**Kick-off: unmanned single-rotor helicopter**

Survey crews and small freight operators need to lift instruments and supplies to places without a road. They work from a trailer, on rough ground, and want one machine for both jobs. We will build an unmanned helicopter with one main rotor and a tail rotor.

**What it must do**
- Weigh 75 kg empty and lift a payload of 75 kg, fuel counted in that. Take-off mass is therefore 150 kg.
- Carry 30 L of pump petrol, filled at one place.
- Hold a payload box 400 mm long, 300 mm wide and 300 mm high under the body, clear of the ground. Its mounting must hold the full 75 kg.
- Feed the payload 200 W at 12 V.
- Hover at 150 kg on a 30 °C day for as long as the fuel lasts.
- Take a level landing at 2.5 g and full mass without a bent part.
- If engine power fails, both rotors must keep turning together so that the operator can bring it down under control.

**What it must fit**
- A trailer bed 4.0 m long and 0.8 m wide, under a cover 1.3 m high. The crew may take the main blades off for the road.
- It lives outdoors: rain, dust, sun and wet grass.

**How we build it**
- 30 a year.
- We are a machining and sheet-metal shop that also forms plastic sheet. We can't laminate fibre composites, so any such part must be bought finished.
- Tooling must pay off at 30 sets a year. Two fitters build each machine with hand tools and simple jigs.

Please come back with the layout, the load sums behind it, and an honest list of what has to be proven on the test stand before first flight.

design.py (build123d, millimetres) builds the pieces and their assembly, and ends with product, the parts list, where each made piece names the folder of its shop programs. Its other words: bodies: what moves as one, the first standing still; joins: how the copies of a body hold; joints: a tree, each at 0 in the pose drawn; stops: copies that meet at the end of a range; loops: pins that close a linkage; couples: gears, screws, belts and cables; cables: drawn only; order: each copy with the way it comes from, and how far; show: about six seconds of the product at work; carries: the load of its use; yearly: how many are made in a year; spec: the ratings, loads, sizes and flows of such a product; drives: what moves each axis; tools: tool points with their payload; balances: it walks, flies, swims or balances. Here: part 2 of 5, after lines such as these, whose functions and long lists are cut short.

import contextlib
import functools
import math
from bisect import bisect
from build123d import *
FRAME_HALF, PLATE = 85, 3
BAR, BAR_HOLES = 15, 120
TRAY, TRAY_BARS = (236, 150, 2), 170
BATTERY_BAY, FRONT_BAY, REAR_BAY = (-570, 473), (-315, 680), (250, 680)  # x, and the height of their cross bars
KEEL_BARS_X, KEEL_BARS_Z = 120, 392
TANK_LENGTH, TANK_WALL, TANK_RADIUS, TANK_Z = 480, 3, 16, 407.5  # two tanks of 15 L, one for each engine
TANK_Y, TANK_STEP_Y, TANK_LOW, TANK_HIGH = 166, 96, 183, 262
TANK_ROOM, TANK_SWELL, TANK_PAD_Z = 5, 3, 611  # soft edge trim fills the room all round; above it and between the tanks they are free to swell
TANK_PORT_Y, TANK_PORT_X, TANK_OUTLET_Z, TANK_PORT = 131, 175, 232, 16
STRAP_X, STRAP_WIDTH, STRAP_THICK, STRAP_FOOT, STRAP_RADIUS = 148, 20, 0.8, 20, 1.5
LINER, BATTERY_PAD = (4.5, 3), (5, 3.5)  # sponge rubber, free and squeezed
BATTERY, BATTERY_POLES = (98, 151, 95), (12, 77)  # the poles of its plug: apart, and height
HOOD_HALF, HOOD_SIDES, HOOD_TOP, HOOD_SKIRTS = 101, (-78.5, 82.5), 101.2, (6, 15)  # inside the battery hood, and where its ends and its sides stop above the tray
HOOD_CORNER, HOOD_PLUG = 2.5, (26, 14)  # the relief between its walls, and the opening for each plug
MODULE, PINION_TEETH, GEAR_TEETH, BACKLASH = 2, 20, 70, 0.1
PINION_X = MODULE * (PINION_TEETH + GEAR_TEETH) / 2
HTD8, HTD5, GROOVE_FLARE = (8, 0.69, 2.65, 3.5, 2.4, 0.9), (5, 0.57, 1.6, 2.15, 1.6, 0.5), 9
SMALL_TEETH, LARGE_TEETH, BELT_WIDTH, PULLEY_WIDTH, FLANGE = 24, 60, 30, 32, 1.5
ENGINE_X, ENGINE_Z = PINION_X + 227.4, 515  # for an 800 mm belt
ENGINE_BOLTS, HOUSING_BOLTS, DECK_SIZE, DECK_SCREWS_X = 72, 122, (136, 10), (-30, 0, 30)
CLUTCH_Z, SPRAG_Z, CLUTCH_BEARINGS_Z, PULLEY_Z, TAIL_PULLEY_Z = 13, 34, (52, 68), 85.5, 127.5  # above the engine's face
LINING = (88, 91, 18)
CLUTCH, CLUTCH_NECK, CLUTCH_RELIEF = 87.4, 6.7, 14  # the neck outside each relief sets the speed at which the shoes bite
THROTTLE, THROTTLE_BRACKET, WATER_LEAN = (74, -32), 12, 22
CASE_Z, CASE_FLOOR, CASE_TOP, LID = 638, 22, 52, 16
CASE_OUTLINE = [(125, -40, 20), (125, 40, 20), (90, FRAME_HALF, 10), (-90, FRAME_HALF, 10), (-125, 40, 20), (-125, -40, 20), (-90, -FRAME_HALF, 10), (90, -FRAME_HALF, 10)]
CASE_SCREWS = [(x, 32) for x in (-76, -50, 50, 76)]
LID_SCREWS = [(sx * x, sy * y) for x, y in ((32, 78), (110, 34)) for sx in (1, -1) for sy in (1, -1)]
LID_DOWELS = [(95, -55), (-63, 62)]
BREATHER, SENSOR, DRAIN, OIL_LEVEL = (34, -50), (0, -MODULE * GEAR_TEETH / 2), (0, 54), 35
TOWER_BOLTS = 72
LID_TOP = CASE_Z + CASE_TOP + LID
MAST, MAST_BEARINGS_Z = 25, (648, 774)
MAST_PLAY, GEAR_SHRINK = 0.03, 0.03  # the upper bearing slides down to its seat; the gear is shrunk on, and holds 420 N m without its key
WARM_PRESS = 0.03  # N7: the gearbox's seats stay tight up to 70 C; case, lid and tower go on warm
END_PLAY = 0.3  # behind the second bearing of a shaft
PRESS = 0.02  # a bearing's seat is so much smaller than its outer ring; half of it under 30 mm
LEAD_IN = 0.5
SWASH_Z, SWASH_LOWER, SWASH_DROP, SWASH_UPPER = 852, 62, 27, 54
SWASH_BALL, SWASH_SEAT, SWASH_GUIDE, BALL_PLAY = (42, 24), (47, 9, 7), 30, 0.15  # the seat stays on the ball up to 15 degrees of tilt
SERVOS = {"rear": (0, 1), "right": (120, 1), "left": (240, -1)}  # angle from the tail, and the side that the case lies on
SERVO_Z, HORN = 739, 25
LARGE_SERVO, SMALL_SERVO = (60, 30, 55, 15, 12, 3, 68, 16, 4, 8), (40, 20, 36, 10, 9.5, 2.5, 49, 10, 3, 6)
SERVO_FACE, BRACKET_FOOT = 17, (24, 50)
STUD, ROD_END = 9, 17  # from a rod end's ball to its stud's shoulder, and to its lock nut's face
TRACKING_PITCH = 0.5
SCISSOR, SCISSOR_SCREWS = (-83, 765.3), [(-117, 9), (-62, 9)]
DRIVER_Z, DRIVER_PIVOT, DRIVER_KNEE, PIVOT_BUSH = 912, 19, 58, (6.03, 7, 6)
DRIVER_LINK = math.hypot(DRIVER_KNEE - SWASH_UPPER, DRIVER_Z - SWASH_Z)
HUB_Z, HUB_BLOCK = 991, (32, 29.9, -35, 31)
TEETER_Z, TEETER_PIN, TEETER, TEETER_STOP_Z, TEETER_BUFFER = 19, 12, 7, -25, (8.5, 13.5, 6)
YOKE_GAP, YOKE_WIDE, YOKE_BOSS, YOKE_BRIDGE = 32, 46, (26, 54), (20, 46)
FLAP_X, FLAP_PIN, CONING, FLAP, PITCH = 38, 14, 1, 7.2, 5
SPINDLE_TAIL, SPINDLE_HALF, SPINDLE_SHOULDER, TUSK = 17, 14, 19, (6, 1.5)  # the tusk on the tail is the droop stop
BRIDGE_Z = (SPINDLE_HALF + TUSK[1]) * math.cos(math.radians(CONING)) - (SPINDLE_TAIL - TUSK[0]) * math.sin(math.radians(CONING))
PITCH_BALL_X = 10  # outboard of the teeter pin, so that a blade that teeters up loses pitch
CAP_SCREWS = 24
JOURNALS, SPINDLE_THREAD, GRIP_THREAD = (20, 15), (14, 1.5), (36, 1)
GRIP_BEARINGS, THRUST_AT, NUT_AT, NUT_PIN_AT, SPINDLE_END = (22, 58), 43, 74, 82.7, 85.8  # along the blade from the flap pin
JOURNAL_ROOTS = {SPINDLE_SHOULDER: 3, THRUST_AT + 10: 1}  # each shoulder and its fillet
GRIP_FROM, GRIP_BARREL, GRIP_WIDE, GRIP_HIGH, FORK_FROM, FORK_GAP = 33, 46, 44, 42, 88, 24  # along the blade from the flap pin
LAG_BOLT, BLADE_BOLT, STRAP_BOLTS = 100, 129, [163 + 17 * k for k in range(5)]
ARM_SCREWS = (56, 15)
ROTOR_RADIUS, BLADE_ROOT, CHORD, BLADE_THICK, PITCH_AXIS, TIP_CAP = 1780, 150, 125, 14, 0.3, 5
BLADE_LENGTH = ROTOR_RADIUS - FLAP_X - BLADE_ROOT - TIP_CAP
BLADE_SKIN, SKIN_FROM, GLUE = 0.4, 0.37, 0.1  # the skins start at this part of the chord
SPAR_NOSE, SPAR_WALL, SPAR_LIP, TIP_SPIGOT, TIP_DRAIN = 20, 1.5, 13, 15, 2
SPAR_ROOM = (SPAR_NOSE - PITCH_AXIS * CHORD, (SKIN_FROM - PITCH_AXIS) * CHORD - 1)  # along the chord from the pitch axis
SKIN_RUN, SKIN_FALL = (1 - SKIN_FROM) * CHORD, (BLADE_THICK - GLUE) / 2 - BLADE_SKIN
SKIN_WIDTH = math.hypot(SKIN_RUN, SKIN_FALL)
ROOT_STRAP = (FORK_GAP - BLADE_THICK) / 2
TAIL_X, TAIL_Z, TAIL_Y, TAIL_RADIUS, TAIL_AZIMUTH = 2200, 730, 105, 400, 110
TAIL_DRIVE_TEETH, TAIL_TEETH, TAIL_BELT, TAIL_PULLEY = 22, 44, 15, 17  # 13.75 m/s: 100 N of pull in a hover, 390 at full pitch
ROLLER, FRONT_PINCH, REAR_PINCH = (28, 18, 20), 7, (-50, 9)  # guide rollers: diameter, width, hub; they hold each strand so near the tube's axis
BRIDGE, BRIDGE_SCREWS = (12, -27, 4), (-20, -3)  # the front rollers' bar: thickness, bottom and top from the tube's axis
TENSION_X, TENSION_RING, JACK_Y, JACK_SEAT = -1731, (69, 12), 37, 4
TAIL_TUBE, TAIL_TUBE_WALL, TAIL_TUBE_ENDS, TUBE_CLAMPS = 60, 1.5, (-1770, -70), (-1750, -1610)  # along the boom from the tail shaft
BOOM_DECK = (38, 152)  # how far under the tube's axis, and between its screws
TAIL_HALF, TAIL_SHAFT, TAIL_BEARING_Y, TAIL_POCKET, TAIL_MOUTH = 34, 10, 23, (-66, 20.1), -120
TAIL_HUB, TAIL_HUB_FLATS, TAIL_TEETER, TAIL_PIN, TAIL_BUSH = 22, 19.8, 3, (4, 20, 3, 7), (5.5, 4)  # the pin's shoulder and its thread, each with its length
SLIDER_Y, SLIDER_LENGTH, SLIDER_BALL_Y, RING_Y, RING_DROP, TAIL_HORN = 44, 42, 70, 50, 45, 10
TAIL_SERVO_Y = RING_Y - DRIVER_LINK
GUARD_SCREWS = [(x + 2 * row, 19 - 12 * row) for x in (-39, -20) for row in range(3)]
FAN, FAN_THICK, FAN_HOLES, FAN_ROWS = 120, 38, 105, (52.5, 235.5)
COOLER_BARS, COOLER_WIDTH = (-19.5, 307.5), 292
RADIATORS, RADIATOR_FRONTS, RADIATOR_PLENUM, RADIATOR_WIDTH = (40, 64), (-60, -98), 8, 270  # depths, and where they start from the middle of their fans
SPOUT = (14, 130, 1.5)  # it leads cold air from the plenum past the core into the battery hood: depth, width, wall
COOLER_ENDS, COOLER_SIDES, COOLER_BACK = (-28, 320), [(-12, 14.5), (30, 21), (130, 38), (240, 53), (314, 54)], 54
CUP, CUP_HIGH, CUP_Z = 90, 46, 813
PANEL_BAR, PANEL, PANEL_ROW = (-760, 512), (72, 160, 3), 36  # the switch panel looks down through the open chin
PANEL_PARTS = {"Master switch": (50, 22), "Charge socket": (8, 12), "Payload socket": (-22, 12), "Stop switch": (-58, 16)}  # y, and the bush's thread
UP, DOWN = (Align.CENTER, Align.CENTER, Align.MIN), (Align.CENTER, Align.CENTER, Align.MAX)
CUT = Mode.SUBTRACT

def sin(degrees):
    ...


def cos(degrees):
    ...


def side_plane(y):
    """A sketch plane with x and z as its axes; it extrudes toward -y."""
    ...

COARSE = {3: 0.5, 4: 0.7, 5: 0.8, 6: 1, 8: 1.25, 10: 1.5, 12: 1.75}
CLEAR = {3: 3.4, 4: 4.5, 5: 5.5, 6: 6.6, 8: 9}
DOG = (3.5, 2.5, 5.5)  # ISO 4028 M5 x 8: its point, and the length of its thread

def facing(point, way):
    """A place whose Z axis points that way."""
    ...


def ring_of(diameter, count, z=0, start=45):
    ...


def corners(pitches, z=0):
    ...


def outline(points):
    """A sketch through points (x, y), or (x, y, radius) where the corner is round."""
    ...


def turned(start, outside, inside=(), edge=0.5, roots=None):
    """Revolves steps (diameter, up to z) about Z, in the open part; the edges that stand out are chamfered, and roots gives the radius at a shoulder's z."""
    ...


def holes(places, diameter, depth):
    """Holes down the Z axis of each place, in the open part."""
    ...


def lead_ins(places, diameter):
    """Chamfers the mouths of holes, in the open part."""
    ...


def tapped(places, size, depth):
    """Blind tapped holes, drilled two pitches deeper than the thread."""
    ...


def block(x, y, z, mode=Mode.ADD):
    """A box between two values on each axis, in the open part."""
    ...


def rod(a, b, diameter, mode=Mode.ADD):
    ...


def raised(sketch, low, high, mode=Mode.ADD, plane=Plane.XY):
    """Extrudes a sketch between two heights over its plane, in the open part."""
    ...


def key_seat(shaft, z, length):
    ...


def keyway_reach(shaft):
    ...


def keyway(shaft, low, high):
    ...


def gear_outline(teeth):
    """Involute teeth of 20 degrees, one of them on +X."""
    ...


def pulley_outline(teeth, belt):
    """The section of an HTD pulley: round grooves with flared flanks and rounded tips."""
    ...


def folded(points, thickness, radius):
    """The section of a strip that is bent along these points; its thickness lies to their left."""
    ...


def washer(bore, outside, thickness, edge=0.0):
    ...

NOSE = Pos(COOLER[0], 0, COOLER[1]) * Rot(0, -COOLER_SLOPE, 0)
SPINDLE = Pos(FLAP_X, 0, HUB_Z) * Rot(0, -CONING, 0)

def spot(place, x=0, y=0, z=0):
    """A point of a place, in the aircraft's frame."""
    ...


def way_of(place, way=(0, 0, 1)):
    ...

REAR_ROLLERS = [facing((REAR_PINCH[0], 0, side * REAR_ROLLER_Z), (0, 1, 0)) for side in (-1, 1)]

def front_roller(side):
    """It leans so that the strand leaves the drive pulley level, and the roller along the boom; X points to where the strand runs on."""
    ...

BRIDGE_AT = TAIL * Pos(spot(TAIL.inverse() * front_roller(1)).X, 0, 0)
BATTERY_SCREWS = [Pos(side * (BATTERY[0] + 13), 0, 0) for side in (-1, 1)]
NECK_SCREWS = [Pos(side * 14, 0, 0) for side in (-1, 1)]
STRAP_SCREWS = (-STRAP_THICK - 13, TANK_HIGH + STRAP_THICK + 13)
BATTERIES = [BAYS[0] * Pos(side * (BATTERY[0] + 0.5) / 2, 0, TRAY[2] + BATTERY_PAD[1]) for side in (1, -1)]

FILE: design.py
def make_switch_panel():
    long, wide, thick = PANEL
    with BuildPart() as panel:
        with BuildSketch():
            with Locations((long / 2 - 10, 0)):
                RectangleRounded(long, wide, 6)
            with GridLocations(0, BAR_HOLES, 1, 2):
                Circle(CLEAR[5] / 2, mode=CUT)
            for y, bush in PANEL_PARTS.values():
                with Locations((PANEL_ROW, y)):
                    Circle(bush / 2 + 0.15, mode=CUT)
        extrude(amount=thick)
    return panel.part


def make_payload_plate():
    with BuildPart() as plate:
        with BuildSketch():
            RectangleRounded(2 * KEEL_BARS_X + 30, TRAY[1], 10)
            with GridLocations(2 * KEEL_BARS_X, BAR_HOLES, 2, 2):
                Circle(CLEAR[5] / 2, mode=CUT)
            with GridLocations(100, 100, 3, 2):
                Circle(CLEAR[6] / 2, mode=CUT)
            with GridLocations(104, 0, 2, 1):
                RectangleRounded(80, 64, 12, mode=CUT)
        extrude(amount=5)
    return plate.part


def pad(long, wide, thick):
    with BuildPart() as part:
        with BuildSketch():
            RectangleRounded(long, wide, 3)
        extrude(amount=thick)
    return part.part


def make_tank_pad():
    return pad(BAR, 160, TANK_Z - KEEL_BARS_Z - BAR / 2)


def make_battery_pad():
    return pad(190, 100, BATTERY_PAD[0])


BATTERY_STRAP = [(side * (BATTERY[0] + 1.8 + x), z) for side in (-1, 1) for x, z in ((0, BATTERY[2] + BATTERY_PAD[1]), (0, 0), (STRAP_FOOT, 0))[::side]]
TANK_STRAP = [(y, (TANK_HIGH + side * (TANK_HIGH + 2 * z)) / 2) for side in (-1, 1) for y, z in ((-TANK_Y - LINER[1], LINER[1]), (-FRAME_HALF - PLATE, LINER[1]), (-FRAME_HALF - PLATE, STRAP_FOOT))[::side]]


def make_battery_strap():
    with BuildPart() as strap:
        raised(folded(BATTERY_STRAP, STRAP_THICK, STRAP_RADIUS), -STRAP_WIDTH, STRAP_WIDTH, plane=Plane.XZ)
        holes([p * Pos(0, 0, STRAP_THICK) for p in BATTERY_SCREWS], CLEAR[5], STRAP_THICK)
    return strap.part


HOOD_ALONG = [(side * x, z) for side in (-1, 1) for x, z in ((HOOD_HALF, HOOD_TOP), (HOOD_HALF, STRAP_THICK), (BATTERY_STRAP[-1][0], STRAP_THICK))[::side]]
HOOD_ACROSS = [(y, z) for y, side in zip(HOOD_SIDES, (-1, 1)) for z in (HOOD_TOP, HOOD_SKIRTS[1])[::side]]
HOOD_TONGUE = [(BATTERY[1] / 2, HOOD_SKIRTS[1]), (BATTERY[1] / 2, HOOD_SKIRTS[0] + 2), (BATTERY[1] / 2 - 2, HOOD_SKIRTS[0]), (STRAP_WIDTH, HOOD_SKIRTS[0])]  # the tray's lips and the strap locate its ends
HOOD_INLET = spot(NOSE, FAN_ROWS[1] + RADIATOR_FRONTS[1] - SPOUT[0] / 2, 0, -TRAY[2] - RADIATORS[1]).X - BATTERY_BAY[0]
HOOD_PLUGS = [(spot(at).X - BATTERY_BAY[0], BATTERY_PAD[1] + BATTERY_POLES[1]) for at in BATTERIES]


def make_battery_hood():
    """It keeps the radiators' hot air off the batteries; cold air comes in at its top and leaves under its walls."""
    left, right = HOOD_SIDES[0] + HOOD_CORNER, HOOD_SIDES[1] - HOOD_CORNER
    beside_tongue = [*HOOD_TONGUE, (STRAP_WIDTH, 0), (FRAME_HALF, 0), (FRAME_HALF, HOOD_SKIRTS[1])]
    with BuildPart() as hood:
        raised(folded(HOOD_ALONG, STRAP_THICK, STRAP_RADIUS), -right, -left, plane=Plane.XZ)
        for side in (-1, 1):
            raised(outline([(side * y, z) for y, z in beside_tongue]), -TRAY[0], TRAY[0], CUT, Plane.YZ)
        raised(folded(HOOD_ACROSS, STRAP_THICK, STRAP_RADIUS), HOOD_CORNER - HOOD_HALF, HOOD_HALF - HOOD_CORNER, plane=Plane.YZ)
        with BuildSketch(Plane.XY.offset(HOOD_TOP)):
            with Locations((HOOD_INLET, 0)):
                RectangleRounded(SPOUT[0], SPOUT[1] - 2 * SPOUT[2], 2)
        extrude(amount=STRAP_THICK, mode=CUT)
        with BuildSketch(side_plane(HOOD_SIDES[1] + STRAP_THICK)):
            with Locations(HOOD_PLUGS):
                SlotOverall(*HOOD_PLUG)
        extrude(amount=STRAP_THICK, mode=CUT)
        holes([p * Pos(0, 0, 2 * STRAP_THICK) for p in BATTERY_SCREWS], CLEAR[5], STRAP_THICK)
    return hood.part


def tank_form(wall):
    points = [(-TANK_SWELL - wall, wall), (wall - TANK_Y, wall), (wall - TANK_Y, TANK_HIGH - wall), (-TANK_STEP_Y - wall, TANK_HIGH - wall), (-TANK_STEP_Y - wall, TANK_LOW - wall), (-TANK_SWELL - wall, TANK_LOW - wall)]
    radii = [TANK_RADIUS + 2 - wall] * 4 + [6 + wall, TANK_RADIUS + 2 - wall]
    with BuildPart() as form:
        raised(outline([(*p, r) for p, r in zip(points, radii)]), wall - TANK_LENGTH / 2, TANK_LENGTH / 2 - wall, plane=Plane.YZ)
        fillet([e for k in (0, -1) for e in form.edges().group_by(Axis.X)[k]], TANK_RADIUS - wall)
    return form.part


TANK_TOPS = [Pos(k * TANK_PORT_X, -TANK_PORT_Y, TANK_HIGH) for k in (-1, 0, 1)]
TANK_OUTLET = facing((TANK_LENGTH / 2, -TANK_PORT_Y, TANK_OUTLET_Z), (1, 0, 0))
TANK_PORTS = [*TANK_TOPS, TANK_OUTLET]


def make_tank():
    with BuildPart() as tank:
        add(tank_form(0))
        add(tank_form(TANK_WALL), mode=CUT)
        holes(TANK_PORTS, TANK_PORT, 2 * TANK_WALL)
    return tank.part


def make_tank_strap():
    with BuildPart() as strap:
        raised(folded(TANK_STRAP, STRAP_THICK, STRAP_RADIUS), -STRAP_WIDTH / 2, STRAP_WIDTH / 2, plane=Plane.YZ)
        holes([facing((0, TANK_STRAP[0][0], z), (0, 1, 0)) for z in STRAP_SCREWS], CLEAR[4], STRAP_THICK)
    return strap.part


NECK_HIGH = CUP_Z - REAR_BAY[1] - BAR / 2 - TRAY[2] - 1.2  # under the squeezed seal
NECK_FLATS, NECK_PORT_Z, NECK_BASE = 38, 56, 68
NECK_PORTS = [facing((0, side * NECK_FLATS / 2, NECK_PORT_Z), (0, side, 0)) for side in (-1, 1)]


def make_filler_neck():
    with BuildPart() as neck:
        turned(0, [(44, NECK_BASE), (30, NECK_HIGH)])
        for diameter, depth in ((24, 18), (22.5, 24), (14, NECK_HIGH - NECK_PORT_Z + 8)):
            holes([Pos(0, 0, NECK_HIGH)], diameter, depth)
        for side in (-1, 1):
            block((-20, 20), (side * NECK_FLATS / 2, side * 23), (0, NECK_BASE), CUT)
        holes(NECK_PORTS[:1], 12, NECK_FLATS)
        tapped([p * Rot(180, 0, 0) for p in NECK_SCREWS], 5, 10)
    return neck.part


def make_filler_cup():
    with BuildPart() as cup:
        turned(-15, [(24, -3), (21.6, 0), (CUP, CUP_HIGH)], [(16, 4), (CUP - 7, CUP_HIGH)], 1)
    return cup.part


COOLER_ACROSS = [(side * COOLER_WIDTH / 2, z) for side in (-1, 1) for z in (0, COOLER_BACK)[::side]]
COOLER_ALONG = [(COOLER_SIDES[-1][0], 0), (COOLER_ENDS[1], 0), (COOLER_ENDS[1], COOLER_BACK)]
COOLER_FLOOR, COOLER_EAR = COOLER_WIDTH / 2 - 3 * TRAY[2], (COOLER_WIDTH / 2 - TRAY[2] - 0.4, 3 * TRAY[2])  # half widths: of the back's bend, and of its ears above their relief
COOLER_WALL = [(COOLER_SIDES[0][0], 0), *COOLER_SIDES, (COOLER_ENDS[1], COOLER_SIDES[-1][1]), (COOLER_ENDS[1], COOLER_EAR[1]), (COOLER_SIDES[-1][0], COOLER_EAR[1]), (COOLER_SIDES[-1][0], 0)]
FAN_LEAD = (100, 16)


def make_cooler_tray():
    thick, half, front, (ear, relief) = TRAY[2], COOLER_WIDTH / 2, COOLER_SIDES[0][0], COOLER_EAR
    with BuildPart() as part:
        raised(folded(COOLER_ACROSS, thick, thick), *COOLER_ENDS, plane=Plane.YZ)
        raised(outline(COOLER_WALL), -half, half, Mode.INTERSECT, Plane.XZ)
        raised(folded(COOLER_ALONG, thick, thick), -COOLER_FLOOR, COOLER_FLOOR, plane=Plane.XZ)
        block((COOLER_ENDS[1] - thick, COOLER_ENDS[1]), (-ear, ear), (relief, COOLER_BACK))
        raised(outline([(COOLER_ENDS[0], -COOLER_FLOOR, 6), (front, -COOLER_FLOOR), (front, COOLER_FLOOR), (COOLER_ENDS[0], COOLER_FLOOR, 6)]), 0, thick)
        with BuildSketch():
            with Locations([(x, side * BAR_HOLES / 2) for x in COOLER_BARS for side in (-1, 1)]):
                Circle(CLEAR[5] / 2)
            with Locations([(row, side * FAN / 2) for row in FAN_ROWS for side in (-1, 1)]):
                Circle(FAN / 2 - 4)
                with GridLocations(FAN_HOLES, FAN_HOLES, 2, 2):
                    Circle(CLEAR[4] / 2)
        extrude(amount=thick, mode=CUT)
        holes([facing((COOLER_ENDS[1], *FAN_LEAD), (1, 0, 0))], 8, thick)
    return part.part


# ---- Clutches and belts
def make_engine_deck():
    long, thick = DECK_SIZE
    with BuildPart() as deck:
        with BuildSketch():
            RectangleRounded(long, 2 * FRAME_HALF, 20)
        extrude(amount=thick)
        holes([Pos(0, 0, thick)], 50.05, thick)
        holes([Pos(0, 0, thick)], 104.05, 3.5)
        holes(ring_of(ENGINE_BOLTS, 4, thick), CLEAR[6], thick)
        holes(ring_of(HOUSING_BOLTS, 4, thick), 5, thick)
        tapped([facing((x, side * FRAME_HALF, thick / 2), (0, side, 0)) for x in DECK_SCREWS_X for side in (-1, 1)], 5, 15)
    return deck.part


def make_throttle_bracket():
    """It lies under two deck screws, so that the servo stays in line with the carburettor when the belt is tensioned."""
    long, wide, _, shaft, _, _, along, across, screw, _ = SMALL_SERVO
    with BuildPart() as bracket:
        with BuildSketch():
            add(outline([(-8, -3, 5), (57, -3, 8), (57, -73, 5), (91, -73, 5), (91, -6, 8), (66, 13, 8), (-8, 13, 5)]))
            with Locations([(x, DECK_SIZE[1] / 2) for x in DECK_SCREWS_X[1:]]):
                Circle(CLEAR[5] / 2, mode=CUT)
            with Locations((THROTTLE[0], THROTTLE[1] - long / 2 + shaft)):
                RectangleRounded(wide + 1, long + 1, 3.2, mode=CUT)
                with GridLocations(across, along, 2, 2):
                    Circle(screw / 2, mode=CUT)
        extrude(amount=THROTTLE_BRACKET)
    return bracket.part


def make_clutch_housing():
    low, high = CLUTCH_BEARINGS_Z
    with BuildPart() as housing:
        turned(8, [(104, 10), (134, 16), (106, 41), (68, 54), (62, high + 15)], [(100, 37), (62, 50), (42 - PRESS, low + 12), (37, high - 1), (45, high), (52 - PRESS, high + 15)])
        holes(ring_of(HOUSING_BOLTS, 4, 16), CLEAR[5], 6)
        holes(ring_of(84, 6, 41, 0), 12, 4)
    return housing.part


def make_clutch():
    """Two shoes on spring necks, cut from one disc; they reach the lining at 3,400 rpm, and hold 50 N m at 7,500."""
    with BuildPart() as clutch:
        turned(0, [(CLUTCH, 16)], [(20.02, 11), (30, 16)], 0)
        with BuildSketch():
            for turn in (20, 200):
                SlotArc(Edge.make_circle(25, start_angle=turn, end_angle=turn + 150), 6.4)
                with Locations(Rot(0, 0, turn) * Pos(35, 0)):
                    SlotCenterToCenter(20, 6.4)
                with Locations(Rot(0, 0, turn + 150) * Pos((CLUTCH - CLUTCH_RELIEF) / 2 - CLUTCH_NECK, 0)):
                    Circle(CLUTCH_RELIEF / 2)
        extrude(amount=16, mode=CUT)
        keyway(20, 0, 11)
    return clutch.part


def make_clutch_drum():
    with BuildPart() as drum:
        turned(12, [(97, SPRAG_Z), (58, SPRAG_Z + 14)], [(LINING[1] + 0.1, 31), (41, SPRAG_Z), (47 - PRESS, SPRAG_Z + 14)])
        holes(ring_of(73, 6, SPRAG_Z), 11, 3)
    return drum.part


LOCK_THREAD = (118.5, 126)  # M20 x 1


def make_clutch_shaft():
    top = TAIL_PULLEY_Z + TAIL_PULLEY + FLANGE - 0.5
    with BuildPart() as shaft:
        turned(SPRAG_Z - 2.5, [(26, SPRAG_Z), (20 + PRESS, SPRAG_Z + 14), (20, LOCK_THREAD[0] - 2.5), (18.4, LOCK_THREAD[0]), (20, LOCK_THREAD[1]), (12, top)])
        key_seat(20, PULLEY_Z + PULLEY_WIDTH / 2, 25)
        key_seat(12, TAIL_PULLEY_Z + TAIL_PULLEY / 2, 14)
        tapped([Pos(0, 0, top)], 5, 12)
    return shaft.part


def make_clutch_spacer():
    return washer(20.1, 26, 4, 0.3)


def make_crank_washer():
    return washer(8.4, 27, 2)


def make_end_washer():
    return washer(CLEAR[5], 20, 2)


def pulley(teeth, belt, width, bore):
    with BuildPart() as part:
        raised(pulley_outline(teeth, belt), 0, width)
        holes([Pos(0, 0, width)], bore + 0.02, width)
        keyway(bore, 0, width)
    return part.part


def make_engine_pulley():
    return pulley(SMALL_TEETH, HTD8, PULLEY_WIDTH, 20)


def make_pinion_pulley():
    with BuildPart() as part:
        add(pulley(LARGE_TEETH, HTD8, PULLEY_WIDTH, 15))
        with BuildSketch(Plane.XY, Plane.XY.offset(PULLEY_WIDTH - 13)):
            Circle(66)
            Circle(17, mode=CUT)
        extrude(amount=13, mode=CUT)
        holes(ring_of(86, 6, PULLEY_WIDTH, 0), 28, PULLEY_WIDTH)
    return part.part


def make_engine_pulley_flange():
    return washer(20.3, 68, FLANGE)


# ---- Gearbox
PINIONS = [(side * PINION_X, 0) for side in (-1, 1)]
SIGHT_GLASS = facing((-CASE_OUTLINE[0][0], 0, OIL_LEVEL), (-1, 0, 0))


def make_gear_case():
    with BuildPart() as case:
        raised(outline(CASE_OUTLINE), CASE_FLOOR - 4, CASE_TOP)
        with BuildSketch() as keel:
            SlotCenterToCenter(2 * PINION_X, 58)
            SlotCenterToCenter(2 * DRAIN[1], 22, rotation=90)
            fillet([v for v in keel.vertices() if abs(v.X) < 12 and abs(v.Y) < 30], 10)
        extrude(amount=CASE_FLOOR)
        with BuildSketch(Plane.XY.offset(CASE_FLOOR)) as room:
            Circle(76)
            with Locations(PINIONS):
                Circle(26)
            fillet([v for v in room.vertices() if abs(v.Y) > 1], 6)
        extrude(amount=CASE_TOP, mode=CUT)
        for diameter, depth in ((47 - WARM_PRESS, 12 + END_PLAY), (40, 15)):
            holes([Pos(0, 0, CASE_FLOOR)], diameter, depth)
        for diameter, depth in ((40 - WARM_PRESS, 12), (34, 13), (22, CASE_FLOOR)):
            holes([Pos(*p, CASE_FLOOR) for p in PINIONS], diameter, depth)
        holes([Pos(*p, 7) for p in PINIONS], 30, 7)
        lead_ins([Pos(0, 0, CASE_FLOOR)], 47 - WARM_PRESS)
        lead_ins([Pos(*p, CASE_FLOOR) for p in PINIONS], 40 - WARM_PRESS)
        lead_ins([Pos(*p, 0) * Rot(180, 0, 0) for p in PINIONS], 30)
        holes([SIGHT_GLASS], 12, 11)
        holes([Pos(*DRAIN, CASE_FLOOR)], 8, CASE_FLOOR)
        holes([Pos(*p, CASE_TOP) for p in LID_DOWELS], 6, 9)
        tapped([Pos(*p, CASE_TOP) for p in LID_SCREWS], 5, 12)
        tapped([facing((x, side * FRAME_HALF, z), (0, side, 0)) for x, z in CASE_SCREWS for side in (-1, 1)], 6, 15)
    return case.part


def servo_frame(name):
    """X outward from the mast and Z toward the horn, with the origin on the servo's shaft in the plane of its rod."""
    angle, side = SERVOS[name]
    return Rot(0, 0, angle) * Pos(SWASH_LOWER + HORN, 0, SERVO_Z) * Rot(90 * side, 0, 0)


def bracket_frame(name):
    angle, side = SERVOS[name]
    return Rot(0, 0, angle) * Pos(SWASH_LOWER + HORN, 0, LID_TOP) * Rot(0, 0, 90 - 90 * side)


def make_gear_lid():
    feet = [spot(bracket_frame(name), side * BRACKET_FOOT[0] / 2, BRACKET_FOOT[1]) for name in SERVOS for side in (-1, 1)]
    with BuildPart() as lid:
        raised(outline(CASE_OUTLINE), 0, LID)
        holes([Pos(0, 0, LID)], 58.03, LID)
        for diameter, depth in ((40 - WARM_PRESS, 12 + END_PLAY), (34, 13)):
            holes([Pos(*p, depth) for p in PINIONS], diameter, depth)
        lead_ins([Pos(*p, 0) * Rot(180, 0, 0) for p in PINIONS], 40 - WARM_PRESS)
        for diameter, depth in ((CLEAR[5], LID), (10, 6)):
            holes([Pos(*p, LID) for p in LID_SCREWS], diameter, depth)
        holes([Pos(*p, LID) for p in LID_DOWELS], 6.03, LID)
        holes([Pos(*p, LID) for p in (BREATHER, SENSOR)], 8, LID)
        holes(ring_of(TOWER_BOLTS, 6, LID, 30), 5, LID)
        tapped([Pos(p.X, p.Y, LID) for p in feet] + [Pos(*p, LID) for p in SCISSOR_SCREWS], 5, 11)
    return lid.part


TOWER_SEAT = MAST_BEARINGS_Z[1] - LID_TOP
TOWER_DRAIN = facing((0, 20, TOWER_SEAT + 18.5), (0, 1, 0))


def make_mast_tower():
    """It carries the upper mast bearing under a seal, with a drain for the rain; its thin top is hard anodised and guides the swashplate."""
    seat = TOWER_SEAT
    with BuildPart() as tower:
        turned(-8, [(58, 0), (84, 7), (56, seat + 16.5), (40, seat + 23), (SWASH_GUIDE - BALL_PLAY, 174)],
               [(48.5, seat - 2), (47 - WARM_PRESS, seat + 12), (40, seat + 13), (32, seat + 17), (29, seat + 20), (26, 174)], 0)
        mouths = [tower.edges().filter_by_position(Axis.Z, z - 0.1, z + 0.1).sort_by(SortBy.LENGTH)[0] for z in (seat - 2, seat + 13)]
        chamfer([e for k in (0, -1) for e in tower.edges().group_by(Axis.Z)[k]] + mouths, LEAD_IN)
        holes(ring_of(TOWER_BOLTS, 6, 7, 30), CLEAR[5], 7)
        holes([TOWER_DRAIN], 2.5, 7)
    return tower.part


GEAR_FACE, GEAR_HUB, PINION_FACE = (3, 25), 44, (662, 686)


def main_gear_blank():
    tip, (low, high) = MODULE * (GEAR_TEETH + 2), GEAR_FACE
    with BuildPart() as blank:
        turned(0, [(31.5, low), (tip, high), (42, GEAR_HUB)], [(MAST, GEAR_HUB)])
        with BuildSketch(Plane.XY.offset(low), Plane.XY.offset(high - 8)):
            Circle(61)
            Circle(24, mode=CUT)
        extrude(amount=8, mode=CUT)
        holes(ring_of(86, 6, high, 0), 22, high)
    return blank.part


def make_main_gear():
    with BuildPart() as gear:
        add(main_gear_blank())
        raised(gear_outline(GEAR_TEETH), 0, GEAR_HUB, Mode.INTERSECT)
        keyway(MAST, 0, GEAR_HUB)
    return gear.part


PINION_FOOT = ENGINE_Z + PULLEY_Z


def pinion_blank():
    low, high = (z - PINION_FOOT for z in PINION_FACE)
    top = CASE_Z + CASE_TOP - PINION_FOOT
    with BuildPart() as blank:
        turned(0.5, [(15, PULLEY_WIDTH), (17, low - 2), (23, low), (MODULE * (PINION_TEETH + 2), high), (23, top), (17, top + 12)])
        key_seat(15, PULLEY_WIDTH / 2, 25)
        tapped([facing((0, 0, 0.5), (0, 0, -1))], 5, 12)
    return blank.part


def make_pinion():
    with BuildPart() as pinion:
        add(pinion_blank())
        raised(gear_outline(PINION_TEETH), 0, 110, Mode.INTERSECT)
    return pinion.part


MAST_FOOT = MAST_BEARINGS_Z[0]


def make_mast():
    seat = MAST_BEARINGS_Z[1] - MAST_FOOT
    with BuildPart() as mast:
        turned(0, [(MAST, 12), (MAST + GEAR_SHRINK, 12 + GEAR_HUB), (30, seat), (MAST, seat + 12), (MAST - MAST_PLAY, HUB_Z + HUB_BLOCK[3] - MAST_FOOT)], edge=0.8)
        key_seat(MAST, 12 + GEAR_HUB / 2, 36)
        for z, diameter, depth in ((HUB_Z + TEETER_Z, TEETER_PIN, MAST), (HUB_Z + TEETER_STOP_Z, 6.2, MAST), (DRIVER_Z, DOG[0] + 0.1, DOG[1] + 0.5)):
            holes([facing((0, -MAST / 2, z - MAST_FOOT), (0, -1, 0))], diameter, depth)
    return mast.part


# ---- Swashplate and its servos
def make_servo_bracket():
    long, wide, _, shaft, behind, ear, along, across, screw, _ = LARGE_SERVO
    face, middle = SERVO_FACE + behind + ear, SERVO_Z - LID_TOP - shaft + long / 2
    with BuildPart() as bracket:
        block((-22, 22), (face, face + 8), (0, middle + 40))
        block((-22, 22), (face, BRACKET_FOOT[1] + 7), (0, 7))
        with BuildSketch(side_plane(face + 8)):
            with Locations((0, middle)):
                RectangleRounded(wide + 1, long + 1, 3.2)
                with GridLocations(across, along, 2, 2):
                    Circle(screw / 2)
        extrude(amount=8, mode=CUT)
        holes([Pos(side * BRACKET_FOOT[0] / 2, BRACKET_FOOT[1], 7) for side in (-1, 1)], CLEAR[5], 7)
    return bracket.part


def link_rod(length):
    with BuildPart() as part:
        turned(0, [(8, length)])
        tapped([Rot(180, 0, 0), Pos(0, 0, length)], 5, 14)
    return part.part


def make_push_rod():
    return link_rod(SWASH_Z - SWASH_DROP - SERVO_Z - 2 * ROD_END)


def make_swash_ball():
    ball, width = SWASH_BALL
    with BuildPart() as part:
        turned(-width / 2, [(ball - 0.4, width / 2)], [(SWASH_GUIDE, width / 2)])
        Sphere(ball / 2, mode=Mode.INTERSECT)
    return part.part


def make_swash_ball_seat():
    """Two of them, face to face, hold the ball."""
    outside, width, zone = SWASH_SEAT
    radius = (SWASH_BALL[0] + BALL_PLAY) / 2
    with BuildPart() as seat:
        turned(0, [(outside, width)], [(2 * math.sqrt(radius ** 2 - zone ** 2), width)])
        Sphere(radius, mode=CUT)
    return seat.part


LOWER_STUDS = [Rot(0, 0, angle) * facing((SWASH_LOWER, side * STUD, -SWASH_DROP), (0, -side, 0)) for angle, side in SERVOS.values()]
SCISSOR_STUD = facing((-42, 0, -SWASH_DROP), (-1, 0, 0))


def make_lower_swash_ring():
    with BuildPart() as ring:
        turned(-SWASH_DROP - 5, [(65, -15), (60, -5), (57, -2.85), (60, 13)], [(44, -9), (47 - PRESS, 9), (49.5, 10.85), (47 - PRESS, 13)], 0)
        chamfer(ring.edges().group_by(Axis.Z)[-1], 0.5)
        with BuildSketch(Plane.XY.offset(-SWASH_DROP - 5)) as star:
            Circle(36)
            for angle, side in SERVOS.values():
                with Locations(Rot(0, 0, angle) * Pos(46, side * (STUD + 5))):
                    RectangleRounded(46, 10, 2)
            with Locations((-37, 0)):
                Rectangle(10, 14)
            fillet([v for v in star.vertices() if abs(math.hypot(v.X, v.Y) - 36) < 0.01 and abs(v.Y) > 1], 3)
            Circle(22, mode=CUT)
        extrude(amount=10)
        holes(LOWER_STUDS, 5, 10)
        tapped([SCISSOR_STUD], 5, 10)
    return ring.part


UPPER_STUDS = [Rot(0, 0, turn) * facing((SWASH_UPPER - STUD, 0, 0), (1, 0, 0)) for turn in range(0, 360, 90)]


def make_upper_swash_ring():
    with BuildPart() as ring:
        turned(-20, [(92, 5)], [(78 - PRESS, -17.65), (81, -15), (78 - PRESS, -5), (73, 5)], 0)
        chamfer([e for k in (0, -1) for e in ring.edges().group_by(Axis.Z)[k]], 0.5)
        with Locations(UPPER_STUDS):
            Box(50, 50, 4, align=UP, mode=CUT)
        holes(UPPER_STUDS, 5, 10)
    return ring.part


def make_scissor_post():
    x, high = SCISSOR[0], SCISSOR[1] - LID_TOP
    with BuildPart() as post:
        raised(outline([(-124, 0), (-55, 0), (-55, 8), (x + 8, 8, 5.5), (x + 7, high + 7, 6), (x - 7, high + 7, 6), (x - 20, 8, 5.5), (-124, 8)]), -17, -1, plane=Plane.XZ)
        tapped([facing((x, 17, high), (0, 1, 0))], 5, 11)
        holes([Pos(*p, 8) for p in SCISSOR_SCREWS], CLEAR[5], 8)
    return post.part


# ---- Rotor head
def make_driver_collar():
    with BuildPart() as collar:
        raised(outline([(-26, -17, 3), (26, -17, 3), (26, 17, 2), (7, 17, 3.2), (7, 28, 1), (-7, 28, 1), (-7, 17, 3.2), (-26, 17, 3)]), -6, 6)
        holes([Pos(0, 0, 6)], MAST, 12)
        holes([facing((0, -17, 0), (0, -1, 0))], 5, 6)
        block((-1.1, 1.1), (0, 28), (-6, 6), CUT)
        tapped([facing((side * DRIVER_PIVOT, side * 17, 0), (0, side, 0)) for side in (-1, 1)], 5, 11)
        holes([facing((-7, 23.5, 0), (-1, 0, 0))], CLEAR[3], 7)
        holes([facing((7, 23.5, 0), (1, 0, 0))], 3, 7)
    return collar.part


def make_driver_arm():
    reach = DRIVER_KNEE - DRIVER_PIVOT
    with BuildPart() as arm:
        raised(outline([(-6, 17.05), (10, 17.05, 4), (24, 4), (reach + 6, 4), (reach + 6, 14), (27, 14, 4), (15, 24.95, 4), (-6, 24.95)]), -6, 6)
        with BuildSketch(side_plane(30)):
            with Locations((reach / 2, 0)):
                SlotCenterToCenter(reach, 11)
        extrude(amount=30, mode=Mode.INTERSECT)
        holes([facing((0, 25, 0), (0, 1, 0))], PIVOT_BUSH[1], 10)
        holes([facing((reach, 14, 0), (0, 1, 0))], 5, 10)
    return arm.part


def make_jointed_link():
    """A hinge at one end and a rod end at the other: twice in the driver, once at the tail servo."""
    with BuildPart() as link:
        raised(outline([(-5.5, -5, 4.9), (DRIVER_LINK - ROD_END, -5), (DRIVER_LINK - ROD_END, 5), (-5.5, 5, 4.9)]), -3.95, 3.95)
        holes([Pos(0, 0, 4)], PIVOT_BUSH[1], 8)
        tapped([facing((DRIVER_LINK - ROD_END, 0, 0), (1, 0, 0))], 5, 14)
    return link.part


def make_hub_block():
    long, wide, low, high = HUB_BLOCK
    with BuildPart() as hub:
        with BuildSketch(Plane.XY.offset(low)):
            RectangleRounded(long, wide, 5)
        extrude(amount=high - low)
        holes([Pos(0, 0, high)], MAST, high - low)
        lead_ins([Pos(0, 0, low) * Rot(180, 0, 0)], MAST)
        for z, diameter in ((TEETER_Z, TEETER_PIN + 0.1), (TEETER_STOP_Z, 6.2)):
            holes([facing((0, wide / 2, z), (0, 1, 0))], diameter, wide)
    return hub.part

def make_hub_yoke():
    """Two cross-shaped cheeks, joined by a bridge over each spindle that stops its droop and its rise."""
    half = [(16, -42, 14), (20, -21, 10), (FLAP_X + 20, -18, 15), (FLAP_X + 20, 20, 9), (17, 25, 8), (12, 36, 9)]
    gap, drop = YOKE_GAP / 2, TEETER_Z - TEETER_STOP_Z
    bosses = [facing((0, side * YOKE_BOSS[1] / 2, TEETER_Z), (0, side, 0)) for side in (-1, 1)]
    swing = TEETER - math.degrees(0.2 / drop)
    with BuildPart() as yoke:
        raised(outline(half + [(-x, z, r) for x, z, r in half[::-1]]), -YOKE_WIDE / 2, YOKE_WIDE / 2, plane=Plane.XZ)
        rod(*(spot(boss) for boss in bosses), YOKE_BOSS[0])
        block((-70, 70), (-gap, gap), (-50, BRIDGE_Z), CUT)
        for side in (-1, 1):
            block((side * YOKE_BRIDGE[1], side * 70), (-gap, gap), (0, 40), CUT)
        with BuildSketch():
            RectangleRounded(2 * YOKE_BRIDGE[0], YOKE_GAP, 5.2)
        extrude(amount=40, mode=CUT)
        with BuildSketch(Plane.XZ):
            SlotArc(Pos(0, TEETER_Z) * Edge.make_circle(drop, start_angle=270 - swing, end_angle=270 + swing), TEETER_BUFFER[1] + 0.4)
        extrude(amount=YOKE_WIDE, both=True, mode=CUT)
        holes(bosses[:1], TEETER_PIN + 2, YOKE_BOSS[1])
        holes([facing((side * FLAP_X, YOKE_WIDE / 2, 0), (0, 1, 0)) for side in (-1, 1)], FLAP_PIN + 0.02, YOKE_WIDE)
        holes([facing((x + k * CAP_SCREWS / 2, side * YOKE_WIDE / 2, 0), (0, side, 0)) for x in (-FLAP_X, FLAP_X) for k in (-1, 1) for side in (-1, 1)], 3, YOKE_WIDE / 2 - gap)
    return yoke.part


TEETER_PIN_END = YOKE_BOSS[1] / 2 + 0.2


def make_teeter_pin():
    with BuildPart() as pin:
        turned(-TEETER_PIN_END, [(TEETER_PIN - 0.02, TEETER_PIN_END)])
        tapped([facing((0, 0, side * TEETER_PIN_END), (0, 0, side)) for side in (-1, 1)], 5, 10)
    return pin.part


STOP_SLEEVE = (YOKE_WIDE - HUB_BLOCK[1]) / 2 + 2


def make_stop_sleeve():
    """It carries a teeter buffer in the yoke's slot, and covers the slot."""
    with BuildPart() as sleeve:
        turned(0, [(TEETER_BUFFER[0], STOP_SLEEVE - 1.6), (26, STOP_SLEEVE)], [(6.2, STOP_SLEEVE)], 0.2)
    return sleeve.part


def make_pin_cap():
    with BuildPart() as cap:
        Cylinder(16, 2, align=UP)
        holes([Pos(side * CAP_SCREWS / 2, 0, 2) for side in (-1, 1)], CLEAR[3], 2)
    return cap.part


def make_teeter_buffer():
    return washer(*TEETER_BUFFER)


NUT_PIN = facing((0, 10, NUT_PIN_AT), (0, 1, 0))


def make_spindle():
    """Along Z from its flap pin, which lies along Y. 15 kN of pull, 130 N m of drive and 70 N m of Coriolis moment give 215 +- 90 MPa at the rounded root of its journal."""
    with BuildPart() as spindle:
        turned(-SPINDLE_TAIL, [(40, SPINDLE_SHOULDER), (JOURNALS[0], THRUST_AT + 10), (JOURNALS[1], NUT_AT - 2.5), (SPINDLE_THREAD[0], SPINDLE_END)], edge=0.4, roots=JOURNAL_ROOTS)
        for side in (-1, 1):
            block((-20, 20), (side * (YOKE_GAP / 2 - 0.1), side * 21), (-SPINDLE_TAIL, SPINDLE_SHOULDER), CUT)
        for x, start in (((SPINDLE_HALF, 21), -SPINDLE_TAIL), ((-21, -SPINDLE_HALF - TUSK[1]), -SPINDLE_TAIL), ((-21, -SPINDLE_HALF), TUSK[0] - SPINDLE_TAIL)):
            block(x, (-20, 20), (start, SPINDLE_SHOULDER), CUT)
        holes([facing((0, 20, 0), (0, 1, 0))], FLAP_PIN + 2, 40)
        holes([NUT_PIN], 3, 20)
    return spindle.part


SPANNER_HOLES = [facing((0, side * GRIP_HIGH / 2, GRIP_FROM - 5), (0, side, 0)) for side in (-1, 1)]


def make_grip_collar():
    """It holds the inner needle bearing, and its end carries the blade's pull to the thrust bearing."""
    size, pitch = GRIP_THREAD
    with BuildPart() as collar:
        turned(GRIP_BEARINGS[0], [(GRIP_HIGH, GRIP_FROM), (size - 1.6 * pitch, GRIP_FROM + 2 * pitch), (size, THRUST_AT)], [(26 - PRESS, THRUST_AT - 1), (22, THRUST_AT)])
        holes(SPANNER_HOLES, 4, 4)
    return collar.part


def make_grip_spacer():
    """It backs the thrust bearing; the nut clamps it to the spindle's shoulder with 20 kN."""
    thick = GRIP_BEARINGS[1] - THRUST_AT - 10
    with BuildPart() as spacer:
        turned(0, [(32, thick - 0.5), (19, thick)], [(JOURNALS[1] + 0.1, thick)], 0)
        chamfer(spacer.edges().group_by(Axis.Z)[0], 1)
    return spacer.part


def make_spindle_washer():
    return washer(JOURNALS[1] + 0.1, 19.5, NUT_AT - GRIP_BEARINGS[1] - 13, 0.1)


COLLAR_LOCK = facing((GRIP_FROM + 6, GRIP_THREAD[0] / 2 + 4, 0), (0, 1, 0))  # a set screw locks the collar's thread


def make_blade_grip():
    end = BLADE_BOLT + 19
    with BuildPart() as grip:
        raised(outline([(GRIP_BARREL, -GRIP_WIDE / 2), (FORK_FROM + 8, -GRIP_WIDE / 2, 20), (end, -14, 12), (end, 14, 12), (FORK_FROM + 8, GRIP_WIDE / 2, 20), (GRIP_BARREL, GRIP_WIDE / 2)]), -GRIP_HIGH / 2, GRIP_HIGH / 2)
        rod((GRIP_FROM, 0, 0), (GRIP_BARREL, 0, 0), GRIP_HIGH - 0.2)
        gap = FORK_GAP / 2 + 0.02
        raised(outline([(FORK_FROM, -gap, 5.5), (end + 5, -gap), (end + 5, gap), (FORK_FROM, gap, 5.5)]), -30, 30, CUT, Plane.XZ)
        for diameter, to in ((GRIP_THREAD[0], THRUST_AT + 1), (35.03, GRIP_BEARINGS[1] + 0.5), (28.03, GRIP_BEARINGS[1] + 13.3), (25, SPINDLE_END + 0.7)):
            holes([facing((GRIP_FROM, 0, 0), (-1, 0, 0))], diameter, to - GRIP_FROM)
        lead_ins([facing((GRIP_BEARINGS[1] + 0.5, 0, 0), (-1, 0, 0))], 28.03)
        holes([COLLAR_LOCK], 3, 6)
        holes([Pos(LAG_BOLT, 0, GRIP_HIGH / 2)], 6.1, GRIP_HIGH)
        holes([Pos(BLADE_BOLT, 0, GRIP_HIGH / 2)], 10.1, GRIP_HIGH)
        tapped([facing((ARM_SCREWS[0], -GRIP_WIDE / 2, side * ARM_SCREWS[1]), (0, -1, 0)) for side in (-1, 1)], 4, 7)
    return grip.part


def make_pitch_arm():
    foot, tip, ball = -GRIP_WIDE / 2, STUD - SWASH_UPPER, PITCH_BALL_X - FLAP_X
    with BuildPart() as arm:
        raised(outline([(62, foot), (40, foot, 6), (20, foot - 8, 6), (ball + 14, tip + 7, 6), (ball - 7, tip + 7), (ball - 7, tip), (ball + 16, tip, 6), (20, foot - 15, 8), (44, foot - 6, 8), (62, foot - 6)]), -20, 20)
        raised(outline([(62, -19.5, 4), (62, 19.5, 4), (50, 19.5, 6), (36, 8, 12), (ball - 7, 5.5, 5), (ball - 7, -5.5, 5), (36, -8, 12), (50, -19.5, 6)]), 0, 60, Mode.INTERSECT, Plane.XZ)
        holes([facing((ARM_SCREWS[0], foot, side * ARM_SCREWS[1]), (0, 1, 0)) for side in (-1, 1)], CLEAR[4], 6)
        holes([facing((ball, tip, 0), (0, -1, 0))], 5, 7)
    return arm.part


GRIP = SPINDLE * Rot(-PITCH, 0, 0)
PITCH_LINK = (Vector(0, -SWASH_UPPER, SWASH_Z), spot(GRIP, PITCH_BALL_X - FLAP_X, -SWASH_UPPER))
PITCH_ROD = (PITCH_LINK[1] - PITCH_LINK[0]).length - 2 * ROD_END


def make_pitch_link():
    """M5 below and M5 x 0.5 above: a turn by its flats tracks the blade by 0.3 degrees."""
    with BuildPart() as link:
        add(link_rod(PITCH_ROD))
        holes([Pos(0, 0, PITCH_ROD)], 5 - TRACKING_PITCH, 14 + 2 * COARSE[5])
        for side in (-1, 1):
            block((side * 3.5, side * 5), (-4, 4), (PITCH_ROD / 2 - 6, PITCH_ROD / 2 + 6), CUT)
    return link.part


def root_plate(to, thickness, bolts=()):
    with BuildPart() as part:
        start = FORK_FROM + (5.5 if bolts else 2)
        far = [(to, -10, 8), (to, 10, 8)] if bolts else []
        raised(outline([(start, -13, 2), (BLADE_ROOT, -16), *far, (BLADE_ROOT, 16), (start, 13, 2)]), 0, thickness)
        holes([Pos(x, 0, thickness) for x in (LAG_BOLT, *bolts)], 6.1, thickness)
        holes([Pos(BLADE_BOLT, 0, thickness)], 10.1, thickness)
    return part.part


def make_root_strap():
    return root_plate(STRAP_BOLTS[-1] + 11, ROOT_STRAP, STRAP_BOLTS)


def make_root_filler():
    """Its tongue is bonded into the spar, so that the strap bolts clamp solid metal."""
    with BuildPart() as filler:
        add(root_plate(BLADE_ROOT, BLADE_THICK))
        front, back, end = SPAR_ROOM[0] + 4, SPAR_ROOM[1] - 1, STRAP_BOLTS[-1] + 25
        block((BLADE_ROOT, end), (front, back), (SPAR_WALL + GLUE, BLADE_THICK - SPAR_WALL - GLUE))
        holes([Pos(x, 0, BLADE_THICK) for x in STRAP_BOLTS], 6.1, BLADE_THICK)
    return filler.part


def naca(fraction, thickness, edge=0.8):
    """Half the thickness of a symmetric four-digit section, with a blunt trailing edge."""
    return 5 * thickness * (0.2969 * fraction ** 0.5 - 0.126 * fraction - 0.3516 * fraction ** 2 + 0.2843 * fraction ** 3 - 0.1036 * fraction ** 4) + edge / 2 * fraction


def aerofoil(chord, thickness):
    """Points from the trailing edge over the nose, which points to -x, and back; the origin is the pitch axis."""
    fractions = [(1 - cos(15 * k)) / 2 for k in range(13)]
    return [((f - PITCH_AXIS) * chord, side * naca(f, thickness)) for side, run in ((1, fractions[:0:-1]), (-1, fractions)) for f in run]


SKIN_FACE = Pos(0, (SKIN_FROM - PITCH_AXIS) * CHORD, BLADE_THICK / 2) * Rot(-math.degrees(math.atan2(SKIN_FALL, SKIN_RUN)), 0, 0)


def under_skin(along, depth):
    point = spot(SKIN_FACE, 0, along, -depth)
    return point.Y, point.Z


def both_sides(points):
    return [*points, *((y, -z, *radius) for y, z, *radius in points[::-1])]


def blade_section(back):
    """The nose of a NACA 0012 in arcs, flat where the root straps lie, and closed through the upper points of its back."""
    def nose(fractions, side):
        return [((f - PITCH_AXIS) * CHORD, side * min(naca(f, 0.12 * CHORD), BLADE_THICK / 2)) for f in fractions]
    with BuildSketch(mode=Mode.PRIVATE) as section:
        with BuildLine():
            for side in (1, -1):
                for fractions in ((0, 0.003, 0.012), (0.012, 0.03, 0.06), (0.06, 0.11, 0.18)):
                    ThreePointArc(nose(fractions, side))
            Polyline(both_sides(nose((0.18, SKIN_FROM), 1) + back))
        make_face()
    return section.sketch


def spar_section():
    step, lip = (under_skin(along, BLADE_SKIN + GLUE) for along in (0, SPAR_LIP))
    (front, back), half = SPAR_ROOM, BLADE_THICK / 2 - SPAR_WALL
    room = [(front, half - 0.4, 2.5), (front + 3.5, half), (back - 0.5, half), *((*under_skin(along, BLADE_SKIN + GLUE + SPAR_WALL), 1) for along in (0, SPAR_LIP - SPAR_WALL))]
    return blade_section([step, lip]) - outline(both_sides(room))


def make_main_blade_spar():
    """A hollow D whose thick nose balances the blade at 28% of the chord; the blade weighs 1.7 kg and pulls 13 kN."""
    with BuildPart() as spar:
        raised(spar_section(), BLADE_ROOT, BLADE_ROOT + BLADE_LENGTH, plane=Plane.YZ)
        holes([Pos(x, 0, BLADE_THICK / 2) for x in STRAP_BOLTS], 6.1, BLADE_THICK)
    return spar.part


def make_main_blade_skin():
    with BuildPart() as skin:
        block((-BLADE_LENGTH / 2, BLADE_LENGTH / 2), (GLUE, SKIN_WIDTH), (0, BLADE_SKIN))
    return skin.part


def core_section():
    return outline(both_sides([under_skin(along, BLADE_SKIN + GLUE) for along in (SPAR_LIP + GLUE, SKIN_WIDTH - 14)]))


def make_main_blade_core():
    with BuildPart() as core:
        raised(core_section(), BLADE_ROOT, BLADE_ROOT + BLADE_LENGTH, plane=Plane.YZ)
    return core.part


def make_tip_cap():
    with BuildPart() as cap:
        raised(blade_section([under_skin(SKIN_WIDTH, 0)]), 0, TIP_CAP, plane=Plane.YZ)
        block((-TIP_SPIGOT, 0), (SPAR_ROOM[0] + 4, SPAR_ROOM[1] - 1), (SPAR_WALL + GLUE - BLADE_THICK / 2, BLADE_THICK / 2 - SPAR_WALL - GLUE))
        holes([facing((TIP_CAP, y + TIP_DRAIN, 0), (1, 0, 0)) for y in SPAR_ROOM], TIP_DRAIN, TIP_CAP)  # they drain the spar on both sides of the spigot
    return cap.part


# ---- Tail
def make_tube_clamp():
    with BuildPart() as clamp:
        half = [(FRAME_HALF, -BOOM_DECK[0], 2), (FRAME_HALF, 17), (44, 17, 12), (24, 34, 12), (10, 34, 3.2), (10, 50, 2)]
        with BuildSketch(Plane.YZ.offset(-7)):
            add(outline(half + [(-p[0], *p[1:]) for p in half[::-1]]))
            Circle(TAIL_TUBE / 2 + 0.01, mode=CUT)
            with Locations((0, 40)):
                Rectangle(3.2, 24, mode=CUT)
            with Locations((-55, -11), (55, -11)):
                RectangleRounded(22, 42, 9, mode=CUT)
        extrude(amount=14)
        holes([facing((7, side * JACK_Y, 0), (1, 0, 0)) for side in (-1, 1)], 5.2, JACK_SEAT)
        tapped([facing((0, side * BOOM_DECK[1] / 2, -BOOM_DECK[0]), (0, 0, -1)) for side in (-1, 1)], 5, 12)
        tapped([facing((0, side * FRAME_HALF, z), (0, side, 0)) for side in (-1, 1) for z in (-10, 10)], 5, 15)
        holes([facing((0, -10, 42.5), (0, -1, 0))], CLEAR[5], 10)
        holes([facing((0, 10, 42.5), (0, 1, 0))], 5, 10)
    return clamp.part


BOOM_DECK_HOLES = (TUBE_CLAMPS[1] - TUBE_CLAMPS[0], BOOM_DECK[1])


def make_boom_deck():
    """It ties the tube clamps together, so that the tail rotor's moment reaches the side plates edgewise."""
    with BuildPart() as deck:
        with BuildSketch():
            RectangleRounded(BOOM_DECK_HOLES[0] + 20, BOOM_DECK_HOLES[1] + 16, 5)
            Circle(50, mode=CUT)
            with GridLocations(*BOOM_DECK_HOLES, 2, 2):
                Circle(CLEAR[5] / 2, mode=CUT)
        extrude(amount=TRAY[2])
    return deck.part


TUBE_DOGS = [facing((x, 0, side * TAIL_TUBE / 2), (0, 0, side)) for x, side in ((TENSION_X, 1), (TENSION_X, -1), (TAIL_MOUTH + 25, 1))]
TUBE_AT = Pos(TAIL_TUBE_ENDS[0], 0, 0) * Rot(0, 90, 0)


def make_tail_tube():
    with BuildPart() as tube:
        add(washer(TAIL_TUBE - 2 * TAIL_TUBE_WALL, TAIL_TUBE, TAIL_TUBE_ENDS[1] - TAIL_TUBE_ENDS[0]))
        holes([TUBE_AT.inverse() * dog for dog in TUBE_DOGS], DOG[0] + 0.1, 2 * TAIL_TUBE_WALL)
    return tube.part


def make_tension_ring():
    """It is pinned to the tube. Its two jack screws stand in the front clamp: they push the boom aft to tension the belt, and keep it from turning."""
    outside, thick = TENSION_RING
    flank = math.degrees(math.acos((outside / 2 - 7) / JACK_Y))
    ear, crown = outside / 2 / cos(flank), outside / 2 / sin(flank)
    with BuildPart() as ring:
        with BuildSketch(Plane.YZ.offset(-thick / 2)):
            add(outline([(-ear, 0, 7), (0, -crown, outside / 2), (ear, 0, 7), (0, crown, outside / 2)]))
            Circle(TAIL_TUBE / 2 + 0.15, mode=CUT)
        extrude(amount=thick)
        holes([facing((thick / 2, side * JACK_Y, 0), (1, 0, 0)) for side in (-1, 1)], 5, thick)
        holes([facing((0, 0, side * outside / 2), (0, 0, side)) for side in (-1, 1)], 5, 6)
    return ring.part


ROLLER_SEATS = [BRIDGE_AT.inverse() * front_roller(side) * Pos(0, 0, -ROLLER[2] / 2) for side in (-1, 1)]


def make_roller_bridge():
    thick, bottom, top = BRIDGE
    seat, up = spot(ROLLER_SEATS[1]), way_of(ROLLER_SEATS[1])

    def slope(y, radius):
        return y, seat.Z - (y - seat.Y) * up.Y / up.Z, radius
    half = [(FRAME_HALF, bottom), (FRAME_HALF, top), (64, top, 3), slope(56, 6)]
    with BuildPart() as bridge:
        raised(outline([*half, slope(0, 20), *((-p[0], *p[1:]) for p in half[::-1])]), -thick / 2, thick / 2, plane=Plane.YZ)
        tapped(ROLLER_SEATS, 6, 12)
        tapped([facing((0, side * FRAME_HALF, z), (0, side, 0)) for side in (-1, 1) for z in BRIDGE_SCREWS], 5, 15)
    return bridge.part


TAIL_CLAMP_SCREWS = [(x, -40) for x in (TAIL_MOUTH + 12, TAIL_MOUTH + 36)]
TAIL_SERVO = Pos(-12, TAIL_SERVO_Y, -RING_DROP - TAIL_HORN) * Plane((0, 0, 0), (0, 1, 0), (1, 0, 0)).location


def servo_screws(sizes):
    long, _, _, shaft, behind, _, along, across, _, _ = sizes
    return [Pos(long / 2 - shaft, 0, 0) * p for p in corners((along, across), -behind)]


def make_tail_housing():
    half, front, neck, (pocket, inner) = TAIL_HALF, TAIL_MOUTH, TAIL_TUBE_ENDS[1] - 2, TAIL_POCKET
    foot = -RING_DROP - TAIL_HORN - 12
    with BuildPart() as housing:
        side = [(front, -46), (neck, -46), (neck, -half, 6), (-36, -half, 6), (-36, foot, 2), (-24, foot), (-24, -26, 6), (18, -16, 14), (18, 14, 14), (-8, half, 8), (front, half)]
        raised(outline(side), -half, half, plane=Plane.XZ)
        raised(outline([(pocket, -inner, 7.5), (30, -inner), (30, inner), (pocket, inner, 7.5)]), foot, half, CUT)
        for k in (-1, 1):
            block((front, neck + 4), (k * 10, k * half), (-46, -half), CUT)
            ends = [facing((0, k * half, 0), (0, k, 0))]
            holes(ends, 22 - PRESS / 2, half - TAIL_BEARING_Y + END_PLAY * (k < 0))
            lead_ins(ends, 22 - PRESS / 2)
            holes(ends, 19, half)
            holes([facing((x, k * half, z), (0, k, 0)) for x, z in GUARD_SCREWS], 4, 14)
            for up in (-1, 1):
                raised(outline([(k * 15, up * half), (k * half, up * half), (k * half, up * 15)]), front, neck, CUT, Plane.YZ)
        holes([roller * Pos(0, 0, half) for roller in REAR_ROLLERS], 6 - PRESS, 2 * half)
        mouth = [facing((front, 0, 0), (-1, 0, 0))]
        holes(mouth, TAIL_TUBE + 0.04, TAIL_TUBE_ENDS[1] - front)
        lead_ins(mouth, TAIL_TUBE + 0.04)
        holes(mouth, TAIL_TUBE - 4, pocket + 2 - front)
        block((front, pocket + 2), (-1.6, 1.6), (-46, -20), CUT)
        holes([TUBE_DOGS[2] * Pos(0, 0, half - TAIL_TUBE / 2)], 5, 6)
        holes([facing((x, -10, z), (0, -1, 0)) for x, z in TAIL_CLAMP_SCREWS], CLEAR[5], 10)
        holes([facing((x, 10, z), (0, 1, 0)) for x, z in TAIL_CLAMP_SCREWS], 5, 10)
        holes([TAIL_SERVO * p for p in servo_screws(SMALL_SERVO)], 3, 15)
    return housing.part


def make_tail_drive_pulley():
    return pulley(TAIL_DRIVE_TEETH, HTD5, TAIL_PULLEY, 12)


def make_tail_drive_flange():
    return washer(12.3, 41, FLANGE)


def make_tail_pulley():
    with BuildPart() as part:
        add(pulley(TAIL_TEETH, HTD5, TAIL_PULLEY, TAIL_SHAFT))
        holes(ring_of(40, 6, TAIL_PULLEY, 30), 17, TAIL_PULLEY)
    return part.part


def make_tail_pulley_flange():
    with BuildPart() as flange:
        add(washer(TAIL_SHAFT + 0.3, 75, FLANGE))
        holes(ring_of(40, 6, FLANGE, 30), 17, FLANGE)
        block((0, keyway_reach(TAIL_SHAFT) + 0.1), (-1.7, 1.7), (0, FLANGE), CUT)
    return flange.part


def make_tail_shaft_spacer():
    return washer(TAIL_SHAFT + 0.1, 13.8, TAIL_BEARING_Y - TAIL_PULLEY / 2 - FLANGE, 0.2)


def make_tail_shaft():
    end = TAIL_BEARING_Y + 6
    with BuildPart() as shaft:
        turned(0.5 - end, [(TAIL_SHAFT, end), (13.5, end + 3)])
        turned(end, [(TAIL_SHAFT - 0.02, TAIL_Y + 9)], edge=1)
        key_seat(TAIL_SHAFT, 0, 14)
        key_seat(TAIL_SHAFT, SLIDER_Y + 15, 14)
        tapped([facing((0, 0, 0.5 - end), (0, 0, -1))], 5, 10)
        holes([facing((0, 6, TAIL_Y), (0, 1, 0))], TAIL_PIN[0], 12)
    return shaft.part


def make_tail_washer():
    return washer(CLEAR[5], 13, 1.5)
